**Background**
We build die sorters and test handlers for chip packaging houses. Bare dies are picked from the sawn wafer face up, but many customers need them tested and taped face down. We need a flipper turret: a module that picks a die, carries it half a turn and offers it, turned over, to the handler's main turret. We expect to build 120 a year.

**Goals**
- Eight heads, evenly spaced; 18,000 dies an hour, day and night.
- Dies 1 to 5 mm square, up to 41 mg, pressed with no more than 2 N.
- Parked tips clear the wafer by at least 2 mm.
- Each tip returns to its place within 0.05 mm.
- The handler learns whether a die is present at pick-up, on the way and at hand-over.
- Tips and filters can be changed without removing the module.
- Parts and assembly cost below 9,000 euros.

**Constraints**
- Mounting: two pads with M6 screws in a 192 x 39 mm pattern. Each pad has a 5 mm pin, one round and one diamond, in line with its screws and 8.5 mm in front of the rear one.
- Pick-up lies 61.5 mm beyond the pads' faces, within 0.2 mm; hand-over lies 185 mm on their other side. Both are midway between the pads and 94 mm in front of the pins. The main turret's nozzle comes to meet the die, with 1 mm to spare.
- Room: 300 x 300 mm, 175 mm deep, without outgoing cables and hoses. Mass: 10 kg at most.
- Supplies: 48 V and 24 V DC, vacuum at -70 kPa, air at 30 kPa. Drives and controller stand in the handler's cabinet.
- A hand may lean on any exposed part with 50 N.
- Clean, dry room at 18 to 30 °C. No static charge may build up at a die, and no dust or grease may reach it.
- Our shop and regular suppliers cover machining, sheet metal, welding, casting, moulding, printing, springs, heat treatment, grinding and plating.

The designer's answer:

Lengths are in mm. z runs along the index axis from the back of the module; y points from the axis to pick-up.

## What 200 ms and 41 mg ask for

1. **Cycle.** 18,000 dies an hour leave 200 ms each. A 45° step at a peak of 1,500°/s takes 2 x 45 / 1,500 = 60 ms. With 25 ms each way for the pick-up stroke, 90 ms remain for suction and settling.

2. **Eight radial heads.** Half a turn of a radial head turns the die over. Heads parallel to the index axis would need a smaller rotor, but half a turn leaves their dies the same way up, so each would need a flipping axis of its own.

3. **Tip circle.** Pick-up and hand-over lie 246.5 apart. A tip circle of 243.6, with its axis 63 from the pads' faces, leaves 2.7 at the wafer and 0.2 at hand-over, where the main turret brings its own stroke.

4. **Grip.** The smallest die, 1 square, covers a mouth of 0.8, which holds 0.50 mm² x 60 kPa = 30 mN. The step accelerates at 26.2 / 0.03 = 870 rad/s². For 41 mg at radius 122 that is 4.4 mN sideways, so 8.7 mN of grip at a friction of 0.5, plus 3.4 mN outward at full speed: 12 mN.

## Turning the rotor without backlash

5. **Direct drive.** A geared servomotor would cost less. With 3 arc minutes of backlash, though, its tips would wander by 0.11, and about 150 of motor and reducer behind 80 of bearing and heads exceeds the depth of 175. A frameless torque motor, 115 x 25, surrounds the shaft instead. I estimate the rotor's inertia at 0.005 kg m²: eight heads of 45 g at radius 85 give half of it. The step then needs 4.4 N m of the 8 N m limit, and 4.4 x √0.3 = 2.4 N m root mean square against 4.3 rated.

6. **One bearing.** A preloaded crossed roller bearing, 60 x 90 x 13, takes tilt in a single row. A hand's 50 N on a tip at radius 126 gives it 6.3 N m. Its outer ring sits in a C45 steel plate; an aluminium seat would open by 0.02 in a rise of 20 K. The rotating table, hub and shaft are 7075 for low inertia.

7. **Angle.** An absolute ring encoder sits on the shaft itself, is trued on a dial and then screwed tight. The drive holds a taught angle for each head at each station, so post errors around the hub drop out at one station at a time: pick-up and hand-over share each stop.

## One kicker for eight slides

8. **Passive heads.** Eight actuators would need power across the rotor and would break the cost aim. A fixed cam would push a head out while it still moves sideways. I use one 33 W servo at pick-up, with a crank throw of 2. After a gap of 0.5, 145° of crank pushes a head out by 3.0. That stops short of dead centre, so the head's springs turn the crank back until the head is home if power fails.

9. **Springs.** Two springs hold each head back with 4 N, rising to 6 N. At 250 rpm its 19 g pull outward with 0.019 x 685 x 0.095 = 1.2 N. On the crank, 6 N of return force and 1.6 N from the nozzle need at most 0.015 N m. Starting and stopping the 35 g crank within 25 ms adds 0.023, and the servo's own rotor a share still to be taken from its data sheet; the servo is rated at 0.105.

10. **Guide.** A 4 mm ball spline with two nuts prevents rotation. The hand load on the tip, with the head fully out, tilts the nuts by 50 N x 52.8 = 2.6 N m against 6.4, and stresses the shaft at its flat to 50 N x 36.3 / 5.2 mm³ = 350 MPa.

11. **Soft touch.** A plunger slides 1 mm in each nozzle against a 0.9 N spring, which reaches 1.6 N at the end. The silicone tip pushes over its barb.

12. **Equal height.** Each head slides 0.25 up or down on two dowels before its screws lock it, so the hub's posts need no tighter height tolerance.

## Suction that never lets go on the way

13. **Face valve.** Valves on the rotor would need slip rings. Instead, eight passages end in a hardened disc that runs on a carbon-filled PTFE disc. Ports and holding arcs are separated by 2.0; the passages are 3.2 wide, so a carried die always stays on a port. Four springs press with about 23 N, and the soft disc can follow 1 mm of wear.

14. **Sensing.** Pick-up, check and hand-over each have a pressure switch behind a 0.7 orifice. An open mouth has 0.50 mm² against the orifice's 0.38, so the vacuum falls clearly when no die is there.

15. **Dust and static.** A 0.5 bleed hole draws air inward through the valve's gaps. Charge passes from the dissipative tip through holder, earth lead, hub and shaft to a carbon-fibre ring on the bore liner.

## What 120 a year allows

16. A cast base would still need every seat milled, so solid stock without a pattern suits the cost aim.

- **Milled 6061:** base, side blocks, cable plate, kicker mount, valve block. **Milled 7075:** guide blocks, clamps, holders. Pockets have cutter radii, and related seats share a zero.
- **Turned:** round plate and bearing clamp in C45; can, cover and manifold parts in 6061; shaft and table in 7075; liner, crank and spring posts in 303; nozzle shanks in nickel silver; stems, filter bodies and caps in brass; fixed valve disc in PTFE. The hub is turned first, then its arms are milled.
- **Hardened 420, ground:** rotating disc and plungers. Both valve discs are also lapped.
- **Stainless sheet, laser cut:** rail, brackets, filter straps, tie arm; all but the tie arm are bent.
- **Moulded or coiled:** silicone tips; springs.
- **Bought:** motors, bearing, encoder, splines, roller, valves, switches, filter elements, fittings, plugs and fasteners.

## Cables and hoses

No powered wire crosses the rotor. Each head has a 3 mm hose to its filter, a free hose loop to its holder and a thin earth lead. The motor's screened cable carries 8 / 0.85 = 9.4 A at the limit, through 13 A contacts. The drives, valves and encoder have separate plugs.

## Building from the spindle outward

1. Screw the side blocks to the base. Build shaft, bearing, plate and table as a spindle, true the encoder ring, and lower it in.
2. Slide the wired motor can on from below; a feeler checks the reading gap. Close it with the cover, which carries the fixed disc and no wires.
3. Add brackets, hub, manifold and kicker.
4. Build each head on the bench, mount it and set its tip on a height gauge.
5. Add valve block, hoses and cables.

In service, tips pull off, head filters unscrew by hand, and the supply filter lies under a plug. The valve is reached by removing the rear cover.

## Check against the brief

- **Eight heads, 18,000 an hour:** motion fits; suction time and rotor inertia to be tested.
- **Die mass and size:** met by calculation, 30 mN against 12.
- **Force on the die:** met at pick-up, where the plunger gives by at most 0.5, below 1.3 N. At hand-over it stays within 1.6 N only if the main turret's nozzle pushes the plunger in by no more than 1; to be tested.
- **Wafer clearance:** met, 2.5 with the wafer 0.2 high.
- **Tip return within 0.05:** to be tested. From 18 to 30 °C the 94 from pins to tips, mostly aluminium, grow by up to 94 x 12 x 0.000023 = 0.026, and the 185 from the pads' faces to hand-over by 0.051. Setting the module up at 24 °C halves both; the motor's heat has to be added.
- **Die detection:** switch levels to be tested.
- **Tips and filters changed in place:** met.
- **Mounting and stations:** screw pattern, pins and the 94 to the tips are met. The handler's pads may reach only 5.5 outside their screws, where a lug begins; the buyer must tell their width, and wider pads need the lugs moved. With the wafer 0.2 low, the stroke of 3.0 has just 0.1 to spare, so picking there is to be tested. First the tolerances from crank to tip must be summed, and the throw enlarged if they exceed that.
- **Room:** met, about 258 x 247 x 158 with the head hoses.
- **Mass:** met, estimated at 8.5 kg.
- **Supplies:** 48 V, 24 V, vacuum and air match; pressure at the tips to be tested.
- **50 N:** met by calculation for spline shaft (350 MPa; hardened stainless yields above 1,000), hub post (125; 7075 above 400), and, in 304 that yields at 210, double switch bracket (below 100), switch rail (below 50) and tie arm (140). The kicker, the other exposed parts and a head's height setting are to be tested.
- **Static and cleanliness:** to be tested. The holder's black finish must conduct or be masked at nozzle and earth tag, and the splines' grease is still to be chosen.
- **Cost:** not costed; bought units and machining need quotes before release. One kicker, one face valve and solid stock serve it.

Weak spots still open: only screw friction holds a head's height, so the post screws' preload must be worked out against 50 N; the PTFE disc wears; hoses, earth leads and springs flex at every stroke, 54,000 times a day, so their life and the disc's must be calculated; and the handler must never index unless the kicker is parked, which calls for an interlock on the kicker's encoder.

design.py (build123d, millimetres) builds the pieces and their assembly, and ends with product, the parts list, where each made piece names the folder of its shop programs. Its other words: bodies: what moves as one, the first standing still; joins: how the copies of a body hold; joints: a tree, each at 0 in the pose drawn; stops: copies that meet at the end of a range; followers: pushed along until they touch; springs: their two ends; cables: drawn only; order: each copy with the way it comes from, and how far; show: about six seconds of the product at work; stands: false if it is held, hung or bolted down; mounted: what a wall, door or bench holds; part_of: the larger machine; yearly: how many are made in a year; spec: the ratings, loads, sizes and flows of such a product; drives: what moves each axis; tools: tool points with their payload. Part 1 of 4:

FILE: design.py
"""Eight-head flipper hand-over turret of a die sorter and test handler, lying on its back."""
import functools
import math

from build123d import *


# ---- Pose
FRAME_ANGLE = -35.5  # the base's own x axis
HEADS = 8  # all alike, each on its post
STEP = 360 / HEADS
HEAD_ANGLE = STEP / 2  # each head stands half a step past its vacuum passage
PICK_UP = 90  # the kicker's station, from the base's own x axis
MOTOR_ANGLE = PICK_UP - HEAD_ANGLE  # the pick-up port of the distributor

# ---- Threads, holes and fits
PITCH = {2: 0.4, 2.5: 0.45, 3: 0.5, 4: 0.7, 5: 0.8, 6: 1, 12: 1.5, 16: 1.5, 18: 1.5}
CLEARANCE = {2: 2.4, 2.5: 2.9, 3: 3.4, 4: 4.5, 5: 5.5, 6: 6.6}
COUNTERBORE = {3: 6.2, 4: 7.5, 5: 9.5}
SINK = {3: 3.2, 4: 4.2, 5: 5.5}
CAP_HEAD = {2: (3.8, 1.5), 2.5: (4.5, 2), 3: (5.5, 2.5), 4: (7, 3), 5: (8.5, 4)}  # ISO 4762: head and key
SUNK_HEAD = 6.72  # ISO 10642 M3
POINT = 0.3  # height of a drill's point over its diameter
LEAD = 0.5  # lead-in of seats and spigots
MOUTH = 0.3  # lead-in of reamed holes
PILOT_PLAY = 0.04
GRIP, SLIP = 0.02, 0.02  # an m6 dowel's tight and its loose hole, each reamed to +0.005
BOND, STATOR_BOND = 0.03, 0.05  # play of the seats that take retaining compound
PRESS, SNUG = 0.04, 0.02  # interference in a turned seat, and on a spigot that screws draw home
DOWEL = 4
SMALL_DOWEL = 2.5

# ---- Base and side blocks
BASE_Z, LEDGE_Z, WALL_Z = 42, 75, 98
BASE_FLAT, BASE_CORNER, BASE_BORE_R = 84.5, 48, 66.5
WALL = 7
PERCH, PERCH_Z = (77.5, -78.5), 60  # a corner left standing under the double bracket
WALL_CORNER = 45
WALL_END_RIGHT, WALL_END_LEFT = 16, -22
SIDE_W, SIDE_T = 24, 15
SIDE_FOOT = 12.5  # runs in under the base
LUG_W, LUG_Y = 7, 24
HOST_X, HOST_Z = 11.5, (35, 74)  # tapped M6: the handler's pad lies on the rear face, and its screws come from there
HOST_PIN_D, HOST_PIN_Z = 5, 43.5  # H7, for the handler's round pin in one block and its diamond pin in the other
SIDE_SCREW_Z, SIDE_DOWEL_Z = (52, 88), 63
SIDE_SLOT_L, SIDE_SLOT_DEPTH = 5, 8.5  # the foot sets a block's height; its dowel stands in an upright slot, and sets it only fore and aft
SIDE_SINK = 7
CABLE_PLATE_T, CABLE_PLATE_Z = 6, 44
CABLE_SCREWS = [(19.5, 52), (19.5, 90)]
CLIP_D, CLIP_BAND, CLIP_W, CLIP_Y, CLIP_Z, CLIP_REACH = 7, 1.2, 10, 7, 55, 11.5
TIE_SCREW_Z = (78, 90)
TIE_FOOT, TIE_TOP, TIE_REACH, TIE_W = 73, 94, 19, 7
BUNDLE_D = 11

# ---- Round plate and main bearing
PLATE_R, PLATE_FLAT, PLATE_Z = 85, 76, 90
PLATE_BOLT = (69.5, 34.3)
PLATE_PIN = (66.8, 27.5)
BEARING_D, BEARING_OD, BEARING_B, BEARING_Z = 60, 90, 13, 72
BEARING_PITCH, BEARING_ROLLER = 74.2, 4.9
BEARING_TOP = BEARING_Z + BEARING_B
BEARING_MID = BEARING_Z + BEARING_B / 2
OUTER_NIP, INNER_NIP = 0.2, 0.15  # each seat is shorter than the narrowest ring sold, 12.9 and 12.925, so its flange never bottoms
BEARING_PLAY = 0.01  # the table's seat is 60 g6, as a preloaded bearing asks
GREASE_X, GREASE_WAY = 6, 31.7  # drilled from the plate's front flat to the outer ring's groove
LIP_R = 40
RING_R, RING_T, RING_BORE, RING_BOLT_R, RING_BOLTS = 54.5, 4, 39, 50, 8

# ---- Torque motor
STATOR_OD, STATOR_ID, STACK, STATOR_LEN, STATOR_RIM = 115, 87, 25, 38, 2.8
MAGNET_BORE, AIR_GAP, SLOTS, POLES = 72, 0.6, 24, 28
STACK_TOP = 60
LEADS_ANGLE, LEADS_R, LEAD_D, LEAD_STUB, LEADS_D = 42, 51, 1.6, 1, 4  # three phases and the thermistor's twin lead leave in one bundle
COIL_R = (STATOR_OD / 2 - STATOR_RIM + STATOR_ID / 2 + 1.3) / 2
COIL_END = (STATOR_LEN + STACK) / 2
CAN_R, CAN_Z, CAN_NECK_R = 66, 15, 56
TIE_R, TIE_ANGLE, TIES = 61.75, 45, 4
COVER_SCREW_ANGLE, TIE_NOTCH = 55, 8
CAN_DOWEL_ANGLE, COVER_DOWEL_ANGLE = 200, 250
GLAND_FLAT, GLAND_TOP, GLAND_THREAD_L = 64.5, 38, 6
POWER_ANGLE, READER_ANGLE, BREATHER_ANGLE = 0, 90, 180
POWER_GLAND, ENCODER_GLAND = (16, 18, 21), (12, 14, 19)  # thread, hexagon and height
POWER_CABLE_D, ENCODER_CABLE_D = 6.5, 4
POWER_Z, ENCODER_LEAD_Z, BREATHER_Z, BREATHER_THREAD_L = 26.5, 23.5, 24, 4
NICHE_ANGLE, NICHE_R, NICHE_W, NICHE_Z, NICHE_SCREW_R = 22, 64.3, 14, 24, 61  # one each side of the power gland, for the leads' clip and the earth screw
LEAD_CLIP_BAND, LEAD_CLIP_W, LEAD_CLIP_REACH = 0.8, 6.4, 7
EYELET_D, EYELET_T, EYELET_L, EYELET_ANGLE = 6, 0.8, 11, 132  # DIN 46234 3-1

# ---- Rotor below the table
BORE_R = 8
PASSAGE, PASSAGE_R = 3.2, 23
ORING_BORE, ORING_CORD, ORING_SEAT, ORING_SINK = 4, 1, 6.2, 0.8
SHAFT_Z, SHAFT_SPIGOT_R, SHAFT_SPIGOT_H = 26.5, 10.5, 3
SHAFT_SHOULDER_R, RACE_R = 38, 36.5
SHAFT_BOLT_R, SHAFT_DOWEL_R = 14.5, 24
VALVE_ROOM_R, VALVE_Z, VALVE_T, VALVE_BOLT_R, VALVE_BOLTS = 28, 33, 4, 13, 4
ENCODER_ID, ENCODER_OD, ENCODER_H, ENCODER_BOLT_R, ENCODER_BOLTS = 60, 80, 8, 33, 6
VALVE_ROOF = VALVE_Z + VALVE_T
SCALE_SPIGOT_H, SCALE_FLOAT = 3, 0.1  # the encoder ring floats on the shaft's own spigot, and is trued to 0.005 on a dial, turning in the main bearing, before it is screwed tight
READER_GAP, READER_W, READER_H, READER_SCREW_Y = 0.8, 30, 9, 11.5  # its cable leaves its back, straight into the gland
READER_SEAT, READER_SEAT_W = 58, 37  # a flat in the can's bore sets the reading gap within 0.1, and the flat's upper end the height
READER_Z = SHAFT_Z - READER_H / 2
LINER_D, LINER_BORE, LINER_Z, LINER_HEAD_D, LINER_HEAD_L, LINER_GAP = 15, 12, 0.5, 18, 6, 0.2  # the liner shuts the valve off from the bore, and runs in the earth ring
BRUSH_OD, BRUSH_H = 28, 5
TABLE_R, TABLE_Z, HUB_Z, HUB_TOP = 53, 91, 98, 104
TABLE_FOOT = BEARING_Z + INNER_NIP  # the screws draw down on the bearing's inner ring first
TABLE_BOSS_R = 35.5

# ---- Vacuum distributor
COVER_BLOCK_H, COVER_TOP, COVER_FLAT, COVER_BOSS_TOP = 11, 17, 54, 22
CUP_R, CUP_WALL, CUP_TOP = ENCODER_ID / 2 - 0.3, 1.2, SHAFT_Z - SCALE_SPIGOT_H - 0.5  # the cover's boss stands in the encoder ring as a labyrinth; its rim keeps the valve's dust
PICK_PORT, FIRST_HOLD, CHECK_PORT, SECOND_HOLD, HAND_PORT, CLEAN_PORT = (k * STEP for k in (0, 1, 2, 3, 4, 6))
PORT_ARC, HOLD_ARC = 10, 53  # the lands from pick-up to hand-over are narrower than a passage, so a die never loses suction
ARCS = {PICK_PORT: PORT_ARC, FIRST_HOLD: HOLD_ARC, CHECK_PORT: PORT_ARC, SECOND_HOLD: HOLD_ARC, HAND_PORT: PORT_ARC, CLEAN_PORT: PORT_ARC}
PORT_Z, ORIFICE_BORE, ORIFICE_L = 5.5, 0.7, 3
ORIFICES = {PICK_PORT: 1, CHECK_PORT: -1, HAND_PORT: -1}  # the ports that have a switch, and the barb of the tee by which each is fed: 1 is anticlockwise
PURGE_ANGLE, PURGE_D, PURGE_L = SECOND_HOLD + HEAD_ANGLE, 0.5, 2  # the second holding arc draws 1.9 l/min from the valve's room, so air only flows in through the labyrinth
STEM_D, STEM_Z, STEM_TOP, STEM_R, STEM_BORE, STEM_FLOAT = 6, 16, 29.3, 22.8, 2.2, 0.1
STEM_GROOVE_Z, STEM_GROOVE_W, STEM_GROOVE_D, STEM_SEAL_BORE = 26.3, 1.3, 4.4, 4.2
SEAT_Z, SEAT_R, SEAT_BORE_R, SEAT_SOCKET = 24, 27.6, 17, 6
LEDGE_BORE_R, LEDGE_T = 8.5, 3
KEEPER_D, KEEPER_L, KEEPER_THREAD_L, KEEPER_R, KEEPER_ANGLES = 4, 6, 7, 13, (45, 200)  # the disc stays on the cover, and follows 1 of wear
ARC_W, ARC_DEPTH = 3.4, 1.5
VALVE_SPRING = dict(wire=0.6, outer=6, active_coils=5, free_length=14, fitted_length=10)
SPRING_POCKET, VALVE_SPRINGS = 6.5, 4

# ---- Hub, manifold ring and centre flange
HUB_BOLT_R, HUB_DOWEL_R = 47.5, 48
ARM_W, GUSSET_R = 15, 39.5
POST_IN, POST_OUT, POST_TOP = 60.5, 64.5, 145
GUSSET_TOP = HUB_TOP + POST_IN - 0.5 - GUSSET_R
ARM_ROOT = 5.5
POCKET_W, POCKET_R, POCKET_Z = 10.5, (41.5, 59.5), 105
AXIS_Z = 137.5
POST_SCREW = 4.7
HEAD_SET, HEAD_SLOT_DEPTH = 0.25, 1.8  # a head slides so far up and down on its post's two dowels, and is locked with its tip on a height gauge
MANIFOLD_R, MANIFOLD_TOP_R, MANIFOLD_H, MANIFOLD_BOLT_R, MANIFOLD_BOLTS = 31.5, 28, 7, 27.5, 4
BARB_R, BARB_Z, NOTCH_W = 28.5, 3.5, 8.6
FLANGE_Z, FLANGE_TOP, FLANGE_R, FLANGE_RIM_R, FLANGE_RIM_TOP = 90, 108, 18, 19, 105
FLANGE_FOOT = FLANGE_Z + 0.3  # pressed into the manifold ring, it only pilots in the table, and leaves the ring to seat there
FLANGE_BORE_R, FLANGE_BORE_Z, FLANGE_BOLT_R, FLANGE_BOLTS = 12.5, 96, 15, 4

# ---- Head: x runs outward along its shaft
TRAVEL = 4  # 0.5 more than the kicker's crank could give at dead centre
GUIDE_L, GUIDE_BACK_L, GUIDE_NOSE = 21.5, 8, 11
SPLINE_D, SPLINE_TAIL, SPLINE_FLAT = 4, 10, 1.5  # beyond the nuts it has a ground flat, on which the clamp's cap and the holder's screws bear
NUT_D, NUT_L = 8, 24  # two nuts butted together, which bear 6.4 N m of tilt
NUT_TAIL, POST_BORE = 3.5, NUT_D + 2 * HEAD_SET  # the nut's tail stands in the post
ECLIP_GROOVE, ECLIP_OD, ECLIP_T = 3.2, 7, 0.6  # DIN 6799 3.2
STRAP_SCREW = (4, -5)
INNER_POST = (2.6, -1)
CLAMP_L, CLAMP_W, CLAMP_H, CLAMP_TOP, CAP_H, CLAMP_SCREW_Y = 6.5, 14, 9, SPLINE_FLAT - 0.4, 3.9, 4.1
TONGUE_L, TONGUE_Z, TONGUE_PLAY = 1, -7, 0.1  # the clamp butts the holder, and its tongue keys into the holder's root
OUTER_POST = (CLAMP_L / 2, -7)
POST_D, POST_SHANK, POST_COLLAR_D, POST_REACH, POST_GROOVE_W, POST_HEAD_H = 2, 2.8, 3.5, 2.7, 1.1, 1
RETURN_SPRING = dict(wire=0.45, outer=3.8, active_coils=28, free_length=17)  # the pair holds a head back with 4 N, and with 6 N at full stroke
HOLDER_L, HOLDER_W, HOLDER_TOP, HOLDER_BELLY, HOLDER_ROOT_L = 23.5, 9, 6.5, 8.5, 3  # its root is as wide as the clamp
CHIN_L, CHIN_Z = 1, -2.35  # the step that keys the nozzle
HOLDER_OUTLINE = [(0, -HOLDER_BELLY), (12, -HOLDER_BELLY), (19, -4.2), (HOLDER_L + CHIN_L, -4.2), (HOLDER_L + CHIN_L, CHIN_Z), (HOLDER_L, CHIN_Z), (HOLDER_L, 7), (18.3, 7),
                  (16.6, 4.4), (12.8, HOLDER_TOP), (0, HOLDER_TOP)]
HOLDER_BORE_L = 13  # the shaft bottoms in it
SPLINE_L = SPLINE_TAIL + GUIDE_L + CLAMP_L + HOLDER_BORE_L
SET_SCREW_X, WINDOW_X, WINDOW = (7.2, 11), 9.4, (7, 3.4)
EARTH_X, EARTH_Z, PINCH_X, PINCH_Z = 15.9, -3.6, 20.8, 3.8
SLIT_W, SLIT_R, SLIT_CENTRE = 0.6, 10, (22.5, 10.3)
SLIT_Y = 1.2  # away from the port, on whose side the pinch presses the shank tight
STRIKE_D, STRIKE_L, STRIKE_DEPTH = 3, 10, 5
SHANK_D, SHANK_L, SHANK_COLLAR_D, SHANK_COLLAR_L = 4, 5.3, 5.4, 1.2
SHANK_PLAY, SHANK_BORE, SHANK_PORT, COLLAR_FLAT = 0.01, 2.5, 1.8, -CHIN_Z - 0.05  # the flat lies on the holder's step when the ports meet
PLUNGER_PLAY, PLUNGER_HEAD_D, PLUNGER_HEAD_L, PLUNGER_TAIL_D, OVERTRAVEL = 0.01, 3.8, 1.5, 2.2, 1  # stem and flats are ground to their shank
FORK_L, FORK_W = PLUNGER_HEAD_L + OVERTRAVEL, 3  # the shank's fork holds the head by two flats over its whole travel
UNDERCUT_D, UNDERCUT_W = 2.2, 0.6  # run-out for the wheel
PLUNGER_D, PLUNGER_REACH = SHANK_BORE - PLUNGER_PLAY, SHANK_COLLAR_L + OVERTRAVEL + 0.1
NOZZLE_SPRING = dict(wire=0.25, outer=2.8, active_coils=3, free_length=4.1, fitted_length=2.8)  # the die gets 0.9 N, and 1.6 N at the end of the overtravel
NOZZLE_SEAT_L = SHANK_L + PLUNGER_HEAD_L + NOZZLE_SPRING["fitted_length"]
NOSE_D, NOSE_L, NOZZLE_BORE = 2, 2, 1
TIP_D, TIP_L, TIP_LIP_D = 4, 3.5, 2.2
TIP_SOCKET, TIP_MOUTH = 1.8, 0.8  # the smallest die, 1 mm square, covers the mouth
FILTER_D, FILTER_L, FILTER_THREAD, FILTER_PITCH, FILTER_THREAD_L = 6.5, 9, 5, 0.5, 4
FILTER_X, FILTER_Y, FILTER_BORE, FILTER_ROOM, FILTER_ROOM_Z = -0.7, 3.1, 1.4, 2.5, 3
FILTER_COLLAR_D, FILTER_FLAT = 8, 3  # a collar each side of the strap, and a flat that lies on the guide block
PLENUM_D, PLENUM_L = 3.5, 0.7  # each side of the element
KNURL_D, KNURL_L, KNURL_FLUTES, FLUTE_D, FLUTE_DEPTH = 9.5, 7, 20, 1.6, 0.25
FILTER_NECK_D, FILTER_NECK_L, ELEMENT_T = 5, 2.5, 1.5
RELIEF_D, RELIEF_W, CAP_THREAD_L = 4.2, 1.1, 4.4
BARB_D, BARB_L, BARB_BORE, BARB_HEX_H, BARB_THREAD_L = 2.4, 4, 1.2, 2.5, 2.2
TUBE_BORE, RIDGE_D, NECK_D, NECK_L = 2, 2.7, 2.3, 2 * RELIEF_W  # the filter's barbs
STRAP_T, STRAP_W, STRAP_BEND, STRAP_WRAP, STRAP_TIP, STRAP_NIP = 0.5, 6.5, 0.5, 140, 0.8, 0.18
TAG_T, TAG_ROOT, TAG_SLEEVE, TAG_LEAN = 0.4, (3, 0, 1.3), 8.5, 8
CLAMP_R = POST_OUT + GUIDE_L
HOLDER_R = CLAMP_R + CLAMP_L
NOZZLE_R = HOLDER_R + HOLDER_L
TIP_R = NOZZLE_R + PLUNGER_REACH + TIP_L
FILTER_Z = ARM_W / 2 + FILTER_FLAT

# ---- Kicker
KICKER_Y, PARKED_GAP = 98, 0.5
THROW, KICK = 2, 145  # pushes a head out by 3, and so far short of dead centre that the head's springs turn the crank back
KICK_STOPS, STOP_R, STOP_ANGLE, STOP_PIN_L, STOP_SLOT_W, STOP_SLOT_DEPTH = (-5, 150), 6.2, 130, 6, 3, 2.5  # a pin under the crank runs in a slot of the mount
ROLLER_D, ROLLER_H, ROLLER_Z = 6, 4, 0.5
STRIKE_X = KICKER_Y - THROW + ROLLER_D / 2 + PARKED_GAP + STRIKE_D / 2 - HOLDER_R
CRANK_D, CRANK_Z, CRANK_H, CRANK_SCREW_Z, CRANK_SCREW_ANGLE = 18, 105, 18, 4, -50
MOUNT_Z, MOUNT_H, MOUNT_W, MOUNT_SHOULDER, MOUNT_NOSE, MOUNT_NOSE_W = 96, 8, 44, 7, 19, 13
MOUNT_SCREW_X, MOUNT_SEAT_H, SERVO_DIAGONAL = 17, 3.2, 135
SERVO_W, SERVO_L, SERVO_PILOT, SERVO_PCD, SERVO_SHAFT, SERVO_SHAFT_L, SERVO_FLAT = 25, 63.5, 20, 28, 5, 16, 2

# ---- Valve block: x runs from the base's left flat
BLOCK_T, BLOCK_W, BLOCK_Z, BLOCK_TOP = 24, 44, 41, 105
BOWL, BOWL_R, BOWL_Z, BOWL_FLOOR = (-22.5, 3), 12.5, 80, 85
PLUG_D, PLUG_L, PLUG_SEAL = 18, 12, 1.5  # DIN 908 and DIN 7603
BLOCK_SCREWS = [(-17, 47.5), (17, 47.5), (-17, 88)]
VALVE_Y, VALVE_MID, VALVE_PORTS, VALVE_SCREWS = (-10.5, 0, 10.5), 65.5, 7, 11.5
SOLENOID, SOLENOID_BODY = (12, 10, 27), 7
GALLERY_X, OUTLET_X, INLET, DOWNCOMER_Y = -19, -9.5, (-17.5, 89.7), 5.25
VALVE_PORT_D = 2.5
VACUUM, AIR = 1, -1  # the gallery above and the one below the valves' outlets
FEEDS = [(VACUUM, AIR), (AIR,), (VACUUM,)]  # what the hand-over, cleaning and pick-up valves are drilled to; their other ports are blind
FILTER_TUBE = (12, 15)
SUPPLY_BARB_L, SUPPLY_THREAD_L, FITTING_H, FITTING_BORE = 8, 3.5, 6, 1.6

# ---- Switch rail and brackets
SHEET, SHEET_BEND = 2, 2
RAIL_LEFT, RAIL_RIGHT, RAIL_BACK, RAIL_FRONT, RAIL_FOOT = -73.5, 75, -62.5, -82, 80.5
BEND_RELIEF = 0.5
RAIL_SCREW_X, RAIL_SCREW_Z = (-66, -58), 84.2
NUT_PLATE = (16, 6, 4)  # behind the rail, where no spanner has room
WEB_START, TAB_END, TAB_HOLE = -93, -53, 4
SINGLE_FRONT, DOUBLE_FRONT = RAIL_FRONT - SHEET, RAIL_FRONT - SHEET - 0.5
FOOT_START, FOOT_BACK, FOOT_TOP, FOOT_SCREWS = 58.5, -68, 84, [(63.5, -74), (71.5, -74)]  # the double bracket's foot
SWITCH, SWITCH_H, SWITCH_HOLES, SWITCH_PORT_D, SWITCH_PORT_L = 30, 25, 10, 10, 8
SWITCHES = [(-89.5, -57.5), (91, -63.5), (121.2, -63.5)]
SWITCH_RECESS, SWITCH_LEAD_Y = 1.5, 11
KEY_D, KEY_PITCH, KEY_Y, DISPLAY, DISPLAY_Y = 6.4, 8.9, 9.5, (25.5, 15.5), -3.5
SHELF_Z, LIP_BACK, WEB_TOP = LEDGE_Z, -70, 88
HOLD_DOWN = (SWITCHES[0][0] + SWITCH_HOLES, SWITCHES[0][1] + SWITCH_HOLES)  # a long screw draws the left switch and its shelf onto the base
SHELF_SLOT = 11
SOCKET_X, SOCKET_Z, SOCKET, SOCKET_SCREW_Z = -36, 52, (10, 7, 21), 7
SWITCH_Z = SHELF_Z + SHEET
LIP_TOP = SWITCH_Z + SWITCH_H + 0.5 + SHEET

# ---- Plugs
POWER_PITCH, SIGNAL_PITCH = 4.2, 3
HOUSING_L, HOUSING_WALL = {POWER_PITCH: 19.6, SIGNAL_PITCH: 14}, 0.6

UP = (Align.CENTER, Align.CENTER, Align.MIN)
DOWN = (Align.CENTER, Align.CENTER, Align.MAX)
CUT = Mode.SUBTRACT
X, Y, Z = Vector(1, 0, 0), Vector(0, 1, 0), Vector(0, 0, 1)


def polar(radius, angle, z=0):
    return Vector(radius * math.cos(math.radians(angle)), radius * math.sin(math.radians(angle)), z)


def circle_of(radius, count, z, start=0):
    return [polar(radius, start + 360 * k / count, z) for k in range(count)]


def facing(way, *points):
    """Places on a face that looks along way."""
    return [Location(Plane(origin=point, z_dir=way)) for point in points]


def radial(radius, z, *angles):
    return [Location(Plane(origin=polar(radius, a, z), z_dir=polar(1, a))) for a in angles]


def four_ways(x, y, z):
    return [(i * x, j * y, z) for i in (1, -1) for j in (1, -1)]


def outline(*corners):
    """Corners (r, z), or (r, z, c) with a chamfer of c, as a list of points."""
    points = []
    for before, (r, z, *size), after in zip(corners[-1:] + corners[:-1], corners, corners[1:] + corners[:1]):
        for other in (before, after) if size else ():
            length = math.hypot(other[0] - r, other[1] - z)
            points.append((r + (other[0] - r) * size[0] / length, z + (other[1] - z) * size[0] / length))
        points += [] if size else [(r, z)]
    return points


def above(level, points):
    return [(r, z - level) for r, z in points]


def half_section(points):
    with BuildSketch(Plane.XZ) as section:
        with BuildLine():
            Polyline(*points, close=True)
        make_face()
    return section.sketch


def corners_at(sketch, *points):
    return [min(sketch.vertices(), key=lambda v: math.hypot(v.X - x, v.Y - y)) for x, y in points]


def cutter(kind, *wall):
    """A round hole that goes down from z = 0; wall: its (diameter, depth) corners."""
    with BuildPart() as hole:
        revolve(half_section([(0, 0), *((d / 2, -depth) for d, depth in wall), *([(0, -wall[-1][1])] if wall[-1][0] else [])]), Axis.Z)
    hole.part.label, hole.part.wall = kind, wall
    return hole.part


def drilled(d, depth):
    return cutter("drilled", (d, 0), (d, depth), (0, depth + POINT * d))


def through(d, depth):
    return cutter("through", (d, 0), (d, depth))


def chamfered(d, depth):
    return cutter("countersunk", (d + 2 * MOUTH, 0), (d, MOUTH), (d, depth))


def recess(d, depth):
    return cutter("recess", (d, 0), (d, depth))


def reamed(d, depth):
    return cutter("reamed", (d + 2 * MOUTH, 0), (d, MOUTH), (d, depth), (0, depth + POINT * d))


def reamed_flat(d, depth):
    return cutter("reamed flat", (d + 2 * MOUTH, 0), (d, MOUTH), (d, depth))


def reamed_through(d, depth):
    return cutter("reamed through", *reamed_flat(d, depth).wall)


def tapped(d, depth, core_depth=None):
    core, end = d - PITCH[d], core_depth or depth + 2 * PITCH[d]
    return cutter("tapped", (d, 0), (d, depth), (core, depth), (core, end), (0, end + POINT * core))


def tapped_through(d, depth):
    return cutter("tapped through", (d, 0), (d, depth))


def counterbored(d, depth, sink=None):
    sink = sink or SINK[d]
    return cutter("counterbored", (COUNTERBORE[d], 0), (COUNTERBORE[d], sink), (CLEARANCE[d], sink), (CLEARANCE[d], depth))


def countersunk(depth):
    return cutter("countersunk", (SUNK_HEAD + 0.2, 0), (CLEARANCE[3], (SUNK_HEAD + 0.2 - CLEARANCE[3]) / 2), (CLEARANCE[3], depth))


def sink(hole, places):
    """Cuts that hole at each place of the part being built."""
    with Locations(*places):
        add(hole, mode=CUT)


# ---- Turned outlines, most from their piece's lower face
PLATE_FOOT = BEARING_Z + OUTER_NIP
PLATE_PROFILE = above(PLATE_FOOT, outline(
    (BEARING_OD / 2, PLATE_FOOT, LEAD), (CAN_NECK_R - PILOT_PLAY, PLATE_FOOT, LEAD), (CAN_NECK_R - PILOT_PLAY, LEDGE_Z), (PLATE_R, LEDGE_Z, LEAD),
    (PLATE_R, PLATE_Z, LEAD), (LIP_R, PLATE_Z, LEAD), (LIP_R, BEARING_TOP), (BEARING_OD / 2, BEARING_TOP)))
RING_PROFILE = outline((RING_BORE, 0, MOUTH), (RING_R, 0, MOUTH), (RING_R, RING_T, MOUTH), (RING_BORE, RING_T, MOUTH))
CAN_PROFILE = above(CAN_Z, outline(
    ((STATOR_OD + STATOR_BOND) / 2, CAN_Z, LEAD), (CAN_R, CAN_Z, 2 * LEAD), (CAN_R, LEDGE_Z, LEAD), (CAN_NECK_R, LEDGE_Z, 2 * LEAD),
    (CAN_NECK_R, STACK_TOP), ((STATOR_OD + STATOR_BOND) / 2, STACK_TOP)))
COVER_BORE_R = LINER_D / 2 + LINER_GAP
COVER_PROFILE = outline(
    (COVER_BORE_R, LINER_Z + BRUSH_H, LEAD), ((BRUSH_OD - PRESS) / 2, LINER_Z + BRUSH_H), ((BRUSH_OD - PRESS) / 2, 0, LEAD),
    (STATOR_OD / 2, 0, 2 * LEAD), (STATOR_OD / 2, COVER_BLOCK_H), (CAN_R, COVER_BLOCK_H, LEAD), (CAN_R, CAN_Z, LEAD), (STATOR_OD / 2, CAN_Z),
    (STATOR_OD / 2, COVER_TOP, LEAD), (CUP_R, COVER_TOP), (CUP_R, CUP_TOP, MOUTH), (CUP_R - CUP_WALL, CUP_TOP), (CUP_R - CUP_WALL, COVER_BOSS_TOP), (COVER_BORE_R, COVER_BOSS_TOP, LEAD))
STEM_TIP_R = STEM_D / 2 - STEM_FLOAT
STEM_PROFILE = above(STEM_Z, outline(
    (STEM_BORE / 2, STEM_Z), ((STEM_D - BOND) / 2, STEM_Z, LEAD), ((STEM_D - BOND) / 2, COVER_BOSS_TOP), (STEM_TIP_R, COVER_BOSS_TOP + LEAD),
    (STEM_TIP_R, STEM_GROOVE_Z), (STEM_GROOVE_D / 2, STEM_GROOVE_Z), (STEM_GROOVE_D / 2, STEM_GROOVE_Z + STEM_GROOVE_W), (STEM_TIP_R, STEM_GROOVE_Z + STEM_GROOVE_W),
    (STEM_TIP_R, STEM_TOP, LEAD), (STEM_BORE / 2, STEM_TOP)))
SEAT_PROFILE = above(SEAT_Z, outline(
    (LEDGE_BORE_R, SEAT_Z, MOUTH), (SEAT_R, SEAT_Z, MOUTH), (SEAT_R, VALVE_Z, MOUTH), (SEAT_BORE_R, VALVE_Z, MOUTH), (SEAT_BORE_R, SEAT_Z + LEDGE_T), (LEDGE_BORE_R, SEAT_Z + LEDGE_T)))
VALVE_PROFILE = outline((BORE_R, 0, MOUTH), (VALVE_ROOM_R - 0.15, 0, MOUTH), (VALVE_ROOM_R - 0.15, VALVE_T, LEAD + MOUTH), (BORE_R, VALVE_T, MOUTH))
MAGNET_TOP = STACK_TOP + 2
SHAFT_PROFILE = above(SHAFT_Z, outline(
    (VALVE_ROOM_R, SHAFT_Z - SCALE_SPIGOT_H, LEAD), ((ENCODER_ID - SCALE_FLOAT) / 2, SHAFT_Z - SCALE_SPIGOT_H, MOUTH), ((ENCODER_ID - SCALE_FLOAT) / 2, SHAFT_Z),
    ((MAGNET_BORE - BOND) / 2, SHAFT_Z, LEAD), ((MAGNET_BORE - BOND) / 2, MAGNET_TOP), (SHAFT_SHOULDER_R, MAGNET_TOP), (SHAFT_SHOULDER_R, BEARING_Z - 1), (RACE_R, BEARING_Z - 1), (RACE_R, BEARING_Z),
    (SHAFT_SPIGOT_R + SNUG / 2, BEARING_Z), (SHAFT_SPIGOT_R + SNUG / 2, BEARING_Z + SHAFT_SPIGOT_H, LEAD), (BORE_R, BEARING_Z + SHAFT_SPIGOT_H, LEAD),
    (BORE_R, VALVE_ROOF + LINER_HEAD_L), (LINER_HEAD_D / 2, VALVE_ROOF + LINER_HEAD_L), (LINER_HEAD_D / 2, VALVE_ROOF, LEAD), (VALVE_ROOM_R, VALVE_ROOF)))
LINER_PROFILE = above(LINER_Z, outline(
    (LINER_BORE / 2, LINER_Z, MOUTH), (LINER_D / 2, LINER_Z, LEAD), (LINER_D / 2, VALVE_ROOF), ((LINER_HEAD_D + PRESS) / 2, VALVE_ROOF), ((LINER_HEAD_D + PRESS) / 2, VALVE_ROOF + LINER_HEAD_L, MOUTH),
    (LINER_BORE / 2, VALVE_ROOF + LINER_HEAD_L, BORE_R - LINER_BORE / 2)))
TABLE_PROFILE = above(TABLE_FOOT, outline(
    (SHAFT_SPIGOT_R, TABLE_FOOT, LEAD), ((BEARING_D - BEARING_PLAY) / 2, TABLE_FOOT, LEAD), ((BEARING_D - BEARING_PLAY) / 2, BEARING_TOP), (RACE_R, BEARING_TOP), (RACE_R, BEARING_TOP + 1),
    (LIP_R - 0.5, BEARING_TOP + 1, LEAD), (LIP_R - 0.5, TABLE_Z), (TABLE_R, TABLE_Z, LEAD), (TABLE_R, HUB_Z, 2 * LEAD), (TABLE_BOSS_R - PILOT_PLAY / 2, HUB_Z),
    (TABLE_BOSS_R - PILOT_PLAY / 2, HUB_TOP, LEAD), (FLANGE_RIM_R, HUB_TOP, MOUTH), (FLANGE_RIM_R, FLANGE_Z), (BORE_R, FLANGE_Z, LEAD),
    (BORE_R, BEARING_Z + SHAFT_SPIGOT_H + 0.5), (SHAFT_SPIGOT_R, BEARING_Z + SHAFT_SPIGOT_H + 0.5)))
HUB_BLANK_R = POST_OUT + 1
HUB_PROFILE = above(HUB_Z, outline(
    (TABLE_BOSS_R, HUB_Z, LEAD), (TABLE_R + 1, HUB_Z), (HUB_BLANK_R, HUB_Z + HUB_BLANK_R - TABLE_R - 1), (HUB_BLANK_R, POST_TOP), (POST_IN - 0.5, POST_TOP),
    (POST_IN - 0.5, GUSSET_TOP), (GUSSET_R, HUB_TOP), (TABLE_BOSS_R, HUB_TOP, LEAD)))
MANIFOLD_PROFILE = outline(
    (FLANGE_RIM_R + 0.1, 0), (MANIFOLD_R, 0), (MANIFOLD_R, MANIFOLD_H - MANIFOLD_R + MANIFOLD_TOP_R), (MANIFOLD_TOP_R, MANIFOLD_H), (FLANGE_R, MANIFOLD_H, 2 * LEAD),
    (FLANGE_R, FLANGE_RIM_TOP - HUB_TOP, MOUTH), (FLANGE_RIM_R + 0.1, FLANGE_RIM_TOP - HUB_TOP))
FLANGE_PROFILE = above(FLANGE_FOOT, outline(
    (BORE_R, FLANGE_FOOT, LEAD), (FLANGE_RIM_R - PILOT_PLAY / 2, FLANGE_FOOT, 2 * LEAD), (FLANGE_RIM_R - PILOT_PLAY / 2, FLANGE_RIM_TOP, MOUTH / 2), (FLANGE_R + PRESS / 2, FLANGE_RIM_TOP),
    (FLANGE_R + PRESS / 2, FLANGE_TOP, MOUTH), (FLANGE_BORE_R, FLANGE_TOP, MOUTH), (FLANGE_BORE_R, FLANGE_BORE_Z), (BORE_R, FLANGE_BORE_Z - 3)))
CRANK_PROFILE = outline((0, 0), (CRANK_D / 2, 0, LEAD), (CRANK_D / 2, CRANK_H, LEAD), (0, CRANK_H))
GROOVE_LOW, GROOVE_HIGH = POST_REACH - POST_GROOVE_W / 2, POST_REACH + POST_GROOVE_W / 2
POST_PROFILE = outline(
    (0, -POST_SHANK), ((POST_D - BOND) / 2, -POST_SHANK, MOUTH), ((POST_D - BOND) / 2, 0), (POST_COLLAR_D / 2, 0), (POST_COLLAR_D / 2, GROOVE_LOW), (POST_D / 2, GROOVE_LOW),
    (POST_D / 2, GROOVE_HIGH), (POST_COLLAR_D / 2, GROOVE_HIGH), (POST_COLLAR_D / 2, GROOVE_HIGH + POST_HEAD_H, MOUTH), (0, GROOVE_HIGH + POST_HEAD_H))
SHANK_PROFILE = outline(
    (SHANK_BORE / 2, -SHANK_L - FORK_L), (SHANK_D / 2, -SHANK_L - FORK_L, 0.2), (SHANK_D / 2, 0), (SHANK_COLLAR_D / 2, 0), (SHANK_COLLAR_D / 2, SHANK_COLLAR_L), (SHANK_BORE / 2, SHANK_COLLAR_L))
PLUNGER_BACK, PLUNGER_TAIL, PLUNGER_TOP = -SHANK_L - PLUNGER_HEAD_L, OVERTRAVEL - NOZZLE_SEAT_L, PLUNGER_REACH + NOSE_L
PLUNGER_PROFILE = outline(
    (0, PLUNGER_TAIL), (PLUNGER_TAIL_D / 2, PLUNGER_TAIL, MOUTH), (PLUNGER_TAIL_D / 2, PLUNGER_BACK), (PLUNGER_HEAD_D / 2, PLUNGER_BACK), (PLUNGER_HEAD_D / 2, -SHANK_L),
    (UNDERCUT_D / 2, -SHANK_L), (UNDERCUT_D / 2, UNDERCUT_W - SHANK_L), (PLUNGER_D / 2, UNDERCUT_W - SHANK_L),
    (PLUNGER_D / 2, PLUNGER_REACH), (NOSE_D / 2, PLUNGER_REACH), (NOSE_D / 2, PLUNGER_REACH + RELIEF_W), (PLUNGER_D / 2, PLUNGER_REACH + RELIEF_W), (PLUNGER_D / 2, PLUNGER_TOP, 0.35),
    (0, PLUNGER_TOP))
TIP_PROFILE = [
    (TIP_SOCKET / 2, 0), (TIP_D / 2, 0), (TIP_D / 2 - 0.1, TIP_L - 1.3), (TIP_LIP_D / 2, TIP_L), (TIP_MOUTH / 2, TIP_L), (NOZZLE_BORE / 2, NOSE_L), (TIP_SOCKET / 2, NOSE_L)]
WAIST = [STRAP_SCREW[0] - FILTER_X + s * (STRAP_W / 2 + 0.1) for s in (-1, 1)]
FILTER_TOP = FILTER_L + FILTER_THREAD_L
FILTER_PROFILE = outline(
    (FILTER_BORE / 2, -BARB_L), (TUBE_BORE / 2, -BARB_L), (RIDGE_D / 2, -NECK_L - MOUTH), (RIDGE_D / 2, -NECK_L), (NECK_D / 2, -NECK_L), (NECK_D / 2, 0),
    (FILTER_COLLAR_D / 2, 0, LEAD), (FILTER_COLLAR_D / 2, WAIST[0]), (FILTER_D / 2, WAIST[0]), (FILTER_D / 2, WAIST[1]), (FILTER_COLLAR_D / 2, WAIST[1]), (FILTER_COLLAR_D / 2, FILTER_L),
    (RELIEF_D / 2, FILTER_L), (RELIEF_D / 2, FILTER_L + RELIEF_W), (FILTER_THREAD / 2, FILTER_L + RELIEF_W), (FILTER_THREAD / 2, FILTER_TOP, 0.4),
    (FILTER_ROOM / 2, FILTER_TOP, (PLENUM_D - FILTER_ROOM) / 2), (FILTER_ROOM / 2, FILTER_ROOM_Z), (FILTER_BORE / 2, FILTER_ROOM_Z - POINT * (FILTER_ROOM - FILTER_BORE)))
CHAMBER = FILTER_THREAD_L + ELEMENT_T
BARB_ROOT = KNURL_L + FILTER_NECK_L
KNURL_TOP = BARB_ROOT + BARB_L
KNURL_PROFILE = outline(
    (FILTER_THREAD / 2, 0), (KNURL_D / 2, 0, LEAD), (KNURL_D / 2, KNURL_L, LEAD), (FILTER_NECK_D / 2, KNURL_L), (FILTER_NECK_D / 2, BARB_ROOT, LEAD),
    (NECK_D / 2, BARB_ROOT), (NECK_D / 2, BARB_ROOT + NECK_L), (RIDGE_D / 2, BARB_ROOT + NECK_L), (RIDGE_D / 2, BARB_ROOT + NECK_L + MOUTH), (TUBE_BORE / 2, KNURL_TOP),
    (FILTER_BORE / 2, KNURL_TOP), (FILTER_BORE / 2, CHAMBER + PLENUM_L), (PLENUM_D / 2, CHAMBER + PLENUM_L), (PLENUM_D / 2, CHAMBER), ((FILTER_THREAD - FILTER_PITCH) / 2, CHAMBER),
    ((FILTER_THREAD - FILTER_PITCH) / 2, CAP_THREAD_L), (FILTER_THREAD / 2, CAP_THREAD_L))


def plate_bolts(z):
    return four_ways(*PLATE_BOLT, z) + four_ways(*PLATE_BOLT[::-1], z)


def plate_dowels(z):
    return four_ways(*PLATE_PIN, z)[::3]


def reader_screws(z):
    return [Rot(0, 0, READER_ANGLE) * place for place in facing(X, *((GLAND_FLAT, s * READER_SCREW_Y, z) for s in (1, -1)))]


def stems(z):
    return [polar(STEM_R, angle, z) for angle in ARCS]


def valve_springs(z):
    return circle_of(STEM_R, VALVE_SPRINGS, z, HEAD_ANGLE)


def stator_leads(z):
    middle = 180 / SLOTS
    return [polar(LEADS_R, middle) + lead for lead in circle_of((LEADS_D - LEAD_D) / 2, 4, z, middle + 45)]


def post_corners(x, diagonal):
    """Where a post has its two screws (1) or its two dowels (-1)."""
    return [(x, s * POST_SCREW, s * diagonal * POST_SCREW) for s in (1, -1)]


def keepers(z):
    return [polar(KEEPER_R, angle, z) for angle in KEEPER_ANGLES]


def switch_screws(centres, z):
    """Two for each switch, on the diagonal that clears the base's corner."""
    return [(x + s * math.copysign(SWITCH_HOLES, x), y + s * SWITCH_HOLES, z) for x, y in centres for s in (1, -1)]


# ---- Fixed pieces
def make_base():
    flat, corner, inner, pad = BASE_FLAT, BASE_CORNER, BASE_FLAT - WALL, BASE_CORNER + SIDE_T
    right = [(corner, -flat), (flat, -corner), (flat, pad), (flat - SIDE_T, pad), (corner, flat)]
    roots = [(flat + corner + PERCH[1], PERCH[1]), (PERCH[0], PERCH[0] - flat - corner)]
    room = [(flat + 5, WALL_END_RIGHT), (inner, WALL_END_RIGHT), (inner, WALL_CORNER), (WALL_CORNER, inner), (-WALL_CORNER, inner), (-inner, WALL_CORNER),
            (-inner, WALL_END_LEFT), (-flat - 5, WALL_END_LEFT), (-flat - 5, -flat - 5), (flat + 5, -flat - 5)]
    with BuildPart() as base:
        with BuildSketch() as plan:
            Polygon(*right, *((-x, y) for x, y in right[::-1]), align=None)
            fillet(corners_at(plan, (flat - SIDE_T, pad), (SIDE_T - flat, pad), *((i * corner, j * flat) for i in (1, -1) for j in (1, -1)), (flat, -corner), (-flat, -corner)), 10)
        extrude(amount=WALL_Z - BASE_Z)
        with BuildSketch(Plane.XY.offset(PERCH_Z - BASE_Z)) as perch:
            Polygon((corner + 3, 3 - flat), roots[0], PERCH, roots[1], (flat - 3, -corner - 3), (corner, -corner), align=None)
            fillet(corners_at(perch, *roots), 9.2)
            fillet(corners_at(perch, PERCH), 3)
        extrude(amount=LEDGE_Z - PERCH_Z)
        with BuildSketch(Plane.XY.offset(LEDGE_Z - BASE_Z)) as pocket:
            Polygon(*room, align=None)
            fillet(corners_at(pocket, *room[2:6]), 15)
        extrude(amount=WALL_Z - LEDGE_Z, mode=CUT)
        revolve(half_section([(0, 0), (BASE_BORE_R, 0), (BASE_BORE_R, LEDGE_Z - BASE_Z - 2 * LEAD), (BASE_BORE_R + 2 * LEAD, LEDGE_Z - BASE_Z), (0, LEDGE_Z - BASE_Z)]), Axis.Z, mode=CUT)
        sink(tapped(5, 12), plate_bolts(LEDGE_Z - BASE_Z))
        sink(reamed(DOWEL - GRIP, 9), plate_dowels(LEDGE_Z - BASE_Z))
        sink(tapped(4, 8), [(x, y, LEDGE_Z - BASE_Z) for x, y in FOOT_SCREWS])
        sink(through(CLEARANCE[3], LEDGE_Z - BASE_Z), [(*HOLD_DOWN, LEDGE_Z - BASE_Z)])
        sink(tapped(3, 7), [(s * MOUNT_SCREW_X, flat - WALL / 2, WALL_Z - BASE_Z) for s in (1, -1)])
        for s in (1, -1):
            sink(tapped(5, 10), facing(s * X, *((s * flat, corner + SIDE_T / 2, z - BASE_Z) for z in SIDE_SCREW_Z)))
            sink(reamed(DOWEL - GRIP, 9), facing(s * X, (s * flat, corner + SIDE_T / 2, SIDE_DOWEL_Z - BASE_Z)))
        sink(tapped(3, 6), facing(-Y, (SOCKET_X, -flat, SOCKET_Z + SOCKET_SCREW_Z - BASE_Z)))
        sink(tapped(4, 8), facing(-X, *((-flat, y, z - BASE_Z) for y, z in BLOCK_SCREWS[:2])))
        sink(tapped_through(4, WALL), facing(-X, *((-flat, y, z - BASE_Z) for y, z in BLOCK_SCREWS[2:])))
    return base.part


def make_right_block():
    with BuildPart() as block:
        with BuildSketch(Plane.XZ):
            Polygon((0, 0), (SIDE_W, SIDE_W), (SIDE_W, WALL_Z), (0, WALL_Z), (0, BASE_Z), (-SIDE_FOOT, BASE_Z), (-SIDE_FOOT, 0), align=None)
        extrude(amount=-SIDE_T)
        with Locations((SIDE_W, SIDE_T, WALL_Z)):
            Box(LUG_W, LUG_Y - SIDE_T, WALL_Z - SIDE_W, align=(Align.MAX, Align.MIN, Align.MAX))
        with BuildSketch(Plane.YZ):
            with Locations((SIDE_T / 2, SIDE_DOWEL_Z)):
                SlotOverall(SIDE_SLOT_L, DOWEL + SLIP, rotation=90)
        extrude(amount=SIDE_SLOT_DEPTH, mode=CUT)
        chamfer(block.edges(Select.LAST).group_by(Axis.X)[0], MOUTH)
        sink(through(CLEARANCE[6], SIDE_T), facing(-Y, (0, 0, BASE_Z)))  # clears the base's edge
        sink(tapped_through(6, SIDE_T), facing(Y, *((HOST_X, SIDE_T, z) for z in HOST_Z)))
        sink(reamed(HOST_PIN_D, 9), facing(Y, (HOST_X, SIDE_T, HOST_PIN_Z)))
        sink(counterbored(5, SIDE_W, SIDE_SINK), facing(X, *((SIDE_W, SIDE_T / 2, z) for z in SIDE_SCREW_Z)))
        sink(tapped_through(4, LUG_W), facing(X, *((SIDE_W, y, z) for y, z in CABLE_SCREWS)))
    return block.part


def make_left_block():
    with BuildPart() as block:
        add(mirror(make_right_block(), Plane.YZ, mode=Mode.PRIVATE))
    return block.part


def make_cable_plate():
    with BuildPart() as plate:
        Box(CABLE_PLATE_T, LUG_Y, WALL_Z - CABLE_PLATE_Z, align=Align.MIN)
        sink(counterbored(4, CABLE_PLATE_T), facing(X, *((CABLE_PLATE_T, y, z - CABLE_PLATE_Z) for y, z in CABLE_SCREWS)))
        sink(tapped_through(4, CABLE_PLATE_T), facing(X, (CABLE_PLATE_T, CLIP_Y, CLIP_Z + CLIP_REACH - CABLE_PLATE_Z)))
        sink(tapped(3, 7), facing(-Y, *((CABLE_PLATE_T / 2, 0, z - CABLE_PLATE_Z) for z in TIE_SCREW_Z)))
    return plate.part


def make_tie_arm():
    height, leg = TIE_TOP - TIE_FOOT, CABLE_PLATE_T + 1.5
    with BuildPart() as arm:
        with BuildSketch() as blank:
            Polygon((-1.5, 0), (leg, 0), (leg, height - TIE_W), (TIE_REACH, height - TIE_W), (TIE_REACH, height), (-1.5, height), align=None)
            fillet(blank.vertices(), 1)
            with Locations(*((CABLE_PLATE_T / 2, z - TIE_FOOT) for z in TIE_SCREW_Z)):
                Circle(CLEARANCE[3] / 2, mode=CUT)
            with Locations((TIE_REACH - 5.5, height - TIE_W / 2)):
                SlotOverall(4, 2, mode=CUT)  # the loom is tied here in the handler
        extrude(amount=SHEET)
    return arm.part

def make_round_plate():
    top, under = PLATE_Z - PLATE_FOOT, LEDGE_Z - PLATE_FOOT
    with BuildPart() as plate:
        revolve(half_section(PLATE_PROFILE), Axis.Z)
        Box(2 * PLATE_FLAT, 2 * PLATE_FLAT, top, align=UP, mode=Mode.INTERSECT)
        sink(counterbored(5, top - under), plate_bolts(top))
        sink(reamed_through(DOWEL + SLIP, top - under), four_ways(*PLATE_PIN, top))
        sink(tapped(3, 7), four_ways(*PLATE_PIN[::-1], top))
        sink(tapped(3, 7), facing(-Z, *circle_of(RING_BOLT_R, RING_BOLTS, 0)))
        sink(tapped(4, 7.5), facing(-Z, *circle_of(TIE_R, TIES, under, MOTOR_ANGLE + TIE_ANGLE)))
        sink(reamed(DOWEL + SLIP, 7), facing(-Z, polar(TIE_R, MOTOR_ANGLE + CAN_DOWEL_ANGLE, under)))
        sink(tapped(4, 6, GREASE_WAY), facing(-Y, (GREASE_X, -PLATE_FLAT, BEARING_MID - PLATE_FOOT)))
    return plate.part


def make_bearing_clamp():
    with BuildPart() as ring:
        revolve(half_section(RING_PROFILE), Axis.Z)
        sink(countersunk(RING_T), facing(-Z, *circle_of(RING_BOLT_R, RING_BOLTS, 0)))
    return ring.part


def make_motor_can():
    height = LEDGE_Z - CAN_Z
    with BuildPart() as can:
        revolve(half_section(CAN_PROFILE), Axis.Z)
        with Locations(*(Rot(0, 0, angle) * Pos(GLAND_FLAT, 0, 0) for angle in (POWER_ANGLE, READER_ANGLE, BREATHER_ANGLE))):
            Box(5, 40, GLAND_TOP - CAN_Z, align=(Align.MIN, Align.CENTER, Align.MIN), mode=CUT)
        with BuildSketch():
            with PolarLocations(READER_SEAT - 5, 1, READER_ANGLE):
                RectangleRounded(10, READER_SEAT_W, 3.2)
        extrude(amount=SHAFT_Z - CAN_Z, mode=CUT)
        with BuildSketch():
            with PolarLocations(NICHE_R - NICHE_W / 2, 2, POWER_ANGLE - NICHE_ANGLE, 2 * NICHE_ANGLE, endpoint=True):
                RectangleRounded(NICHE_W, NICHE_W, 3.2)
        extrude(amount=NICHE_Z - CAN_Z, mode=CUT)
        sink(tapped(3, 6.5), facing(-Z, *(polar(NICHE_SCREW_R, POWER_ANGLE + s * NICHE_ANGLE, NICHE_Z - CAN_Z) for s in (1, -1))))
        for angle, thread, z in ((POWER_ANGLE, POWER_GLAND[0], POWER_Z), (READER_ANGLE, ENCODER_GLAND[0], ENCODER_LEAD_Z), (BREATHER_ANGLE, 5, BREATHER_Z)):
            sink(tapped_through(thread, 8), radial(GLAND_FLAT, z - CAN_Z, angle))
        sink(through(CLEARANCE[3], GLAND_FLAT - READER_SEAT), reader_screws(READER_Z - CAN_Z))
        sink(through(CLEARANCE[4], height), circle_of(TIE_R, TIES, height, TIE_ANGLE))
        sink(tapped(3, 7), facing(-Z, *circle_of(TIE_R, TIES, 0, COVER_SCREW_ANGLE)))
        sink(reamed(DOWEL - GRIP, 7), [polar(TIE_R, CAN_DOWEL_ANGLE, height), *facing(-Z, polar(TIE_R, COVER_DOWEL_ANGLE))])
    return can.part


def make_rear_cover():
    with BuildPart() as cover:
        revolve(half_section(COVER_PROFILE), Axis.Z)
        with Locations(*(Rot(0, 0, angle) * Pos(COVER_FLAT, 0, 0) for angle in ARCS)):
            Box(10, 50, COVER_BLOCK_H, align=(Align.MIN, Align.CENTER, Align.MIN), mode=CUT)
        with BuildSketch(Plane.XY.offset(COVER_BLOCK_H)):  # it comes off over the heads of the can's screws
            with PolarLocations(TIE_R + TIE_NOTCH / 2, TIES, TIE_ANGLE):
                SlotCenterToCenter(TIE_NOTCH, TIE_NOTCH)
        extrude(amount=CAN_Z - COVER_BLOCK_H, mode=CUT)
        sink(tapped(5, 5, COVER_FLAT - STEM_R + 1), radial(COVER_FLAT, PORT_Z, *ARCS))
        sink(reamed_flat(STEM_D, COVER_BOSS_TOP - STEM_Z), stems(COVER_BOSS_TOP))
        sink(drilled(PASSAGE, STEM_Z - PORT_Z), stems(STEM_Z))
        sink(recess(SPRING_POCKET, COVER_BOSS_TOP - SEAT_Z + VALVE_SPRING["fitted_length"]), valve_springs(COVER_BOSS_TOP))
        sink(through(CLEARANCE[3], CAN_Z - COVER_BLOCK_H), circle_of(TIE_R, TIES, CAN_Z, COVER_SCREW_ANGLE))
        sink(reamed_through(DOWEL + SLIP, CAN_Z - COVER_BLOCK_H), [polar(TIE_R, COVER_DOWEL_ANGLE, CAN_Z)])
        sink(tapped(3, KEEPER_THREAD_L + 2), keepers(COVER_BOSS_TOP))
    return cover.part


def make_supply_stem():
    with BuildPart() as stem:
        revolve(half_section(STEM_PROFILE), Axis.Z)
    return stem.part


def make_fixed_disc():
    height = VALVE_Z - SEAT_Z
    with BuildPart() as disc:
        revolve(half_section(SEAT_PROFILE), Axis.Z)
        for middle, arc in ARCS.items():
            with BuildSketch(Plane.XY.offset(height)):
                with BuildLine(mode=Mode.PRIVATE) as path:
                    CenterArc((0, 0), PASSAGE_R, middle - arc / 2, arc)
                SlotArc(path.wire(), ARC_W)
            extrude(amount=-ARC_DEPTH, mode=CUT)
        sink(reamed_flat(STEM_D, SEAT_SOCKET), facing(-Z, *stems(0)))
        sink(through(STEM_BORE, height - SEAT_SOCKET), facing(-Z, *stems(SEAT_SOCKET)))
        sink(drilled(STEM_BORE, height - ARC_DEPTH - PURGE_L), facing(-Z, polar(PASSAGE_R, PURGE_ANGLE)))
        sink(through(PURGE_D, PURGE_L), [polar(PASSAGE_R, PURGE_ANGLE, height - ARC_DEPTH)])
        sink(through(CLEARANCE[KEEPER_D], LEDGE_T), facing(-Z, *keepers(0)))
    return disc.part


def coil(outer, wire, length):
    with BuildPart() as spring:
        Cylinder(outer / 2, length, align=UP)
        Cylinder(outer / 2 - wire, length, align=UP, mode=CUT)
    return spring.part


def make_valve_spring():
    return coil(VALVE_SPRING["outer"], VALVE_SPRING["wire"], VALVE_SPRING["fitted_length"])


def make_kicker_mount():
    back, half = BASE_FLAT - WALL - KICKER_Y, MOUNT_W / 2
    waist = (MOUNT_NOSE_W / 2 + 7, MOUNT_SHOULDER + 1)
    with BuildPart() as mount:
        with BuildSketch() as plan:
            Polygon((half, back), (half, MOUNT_SHOULDER), waist, (MOUNT_NOSE_W / 2, MOUNT_NOSE), (-MOUNT_NOSE_W / 2, MOUNT_NOSE), (-half, MOUNT_SHOULDER), (-half, back), align=None)
            fillet(corners_at(plan, waist), 6)
        extrude(amount=MOUNT_H)
        with Locations((0, back, 0)):
            Box(MOUNT_W, WALL, WALL_Z - MOUNT_Z, align=(Align.CENTER, Align.MIN, Align.MIN), mode=CUT)
        with BuildSketch(Plane.XY.offset(MOUNT_H)):
            play = math.degrees((STOP_SLOT_W - SMALL_DOWEL) / 2 / STOP_R)
            with BuildLine(mode=Mode.PRIVATE) as path:
                CenterArc((0, 0), STOP_R, STOP_ANGLE + KICK_STOPS[0] + play, KICK_STOPS[1] - KICK_STOPS[0] - 2 * play)
            SlotArc(path.wire(), STOP_SLOT_W)
        extrude(amount=-STOP_SLOT_DEPTH, mode=CUT)
        sink(reamed_flat(SERVO_PILOT, MOUNT_SEAT_H), facing(-Z, (0, 0, 0)))
        sink(through(SERVO_SHAFT + 1, MOUNT_H - MOUNT_SEAT_H), [(0, 0, MOUNT_H)])
        sink(counterbored(3, MOUNT_H), [(s * MOUNT_SCREW_X, back + WALL / 2, MOUNT_H) for s in (1, -1)] + circle_of(SERVO_PCD / 2, 2, MOUNT_H, SERVO_DIAGONAL))
    return mount.part


def make_kicker_crank():
    with BuildPart() as crank:
        revolve(half_section(CRANK_PROFILE), Axis.Z)
        sink(reamed(SERVO_SHAFT, MOUNT_Z + SERVO_SHAFT_L - CRANK_Z + 0.7), facing(-Z, (0, 0, 0)))
        sink(reamed(SMALL_DOWEL - GRIP, STOP_PIN_L / 2 + 1), facing(-Z, polar(STOP_R, STOP_ANGLE)))
        sink(tapped(3, 6.5), [(0, -THROW, CRANK_H)])
        sink(tapped_through(3, (CRANK_D - SERVO_SHAFT) / 2 + 0.6), radial(CRANK_D / 2, CRANK_SCREW_Z, CRANK_SCREW_ANGLE))
    return crank.part


def make_valve_block():
    top, face, side = BLOCK_TOP - BLOCK_Z, -BLOCK_T, BLOCK_W / 2
    mid, core = VALVE_MID - BLOCK_Z, PLUG_D - PITCH[PLUG_D]
    with BuildPart() as block:
        Box(BLOCK_T, BLOCK_W, BOWL_Z - BLOCK_Z, align=(Align.MAX, Align.CENTER, Align.MIN))
        with BuildSketch(Plane.XY.offset(BOWL_Z - BLOCK_Z)) as plan:
            Rectangle(BLOCK_T, BLOCK_W, align=(Align.MAX, Align.CENTER))
            with Locations(BOWL):
                Circle(BOWL_R)
            fillet(corners_at(plan, (face, BOWL[1] + BOWL_R), (face, BOWL[1] - BOWL_R)), 3.2)
        extrude(amount=BLOCK_TOP - BOWL_Z)
        sink(cutter("tapped flat", (PLUG_D, 0), (PLUG_D, PLUG_L + 1), (core, PLUG_L + 1), (core, BLOCK_TOP - BOWL_FLOOR)), [(*BOWL, top)])  # the filter's bowl
        sink(drilled(PASSAGE, BOWL_FLOOR - VALVE_MID - VALVE_PORTS), [(GALLERY_X, DOWNCOMER_Y, BOWL_FLOOR - BLOCK_Z)])
        sink(tapped(5, 5, side - BOWL[1] - 3), facing(Y, (INLET[0], side, INLET[1] - BLOCK_Z)))
        sink(tapped(5, 5, side - VALVE_Y[0] + 1), facing(Y, *((GALLERY_X, side, mid + s * VALVE_PORTS) for s in (VACUUM, AIR))))
        sink(tapped(5, 5, mid + 1), facing(-Z, *((OUTLET_X, y, 0) for y in VALVE_Y)))
        sink(drilled(VALVE_PORT_D, GALLERY_X - face), facing(-X, *((face, y, mid + s * VALVE_PORTS) for y, feeds in zip(VALVE_Y, FEEDS) for s in feeds)))
        sink(drilled(VALVE_PORT_D, OUTLET_X - face), facing(-X, *((face, y, mid) for y in VALVE_Y)))
        sink(tapped(2, 4.6), facing(-X, *((face, y, mid + s * VALVE_SCREWS) for y in VALVE_Y for s in (1, -1))))
        sink(through(CLEARANCE[4], BLOCK_T), facing(-X, *((face, y, z - BLOCK_Z) for y, z in BLOCK_SCREWS)))
    return block.part
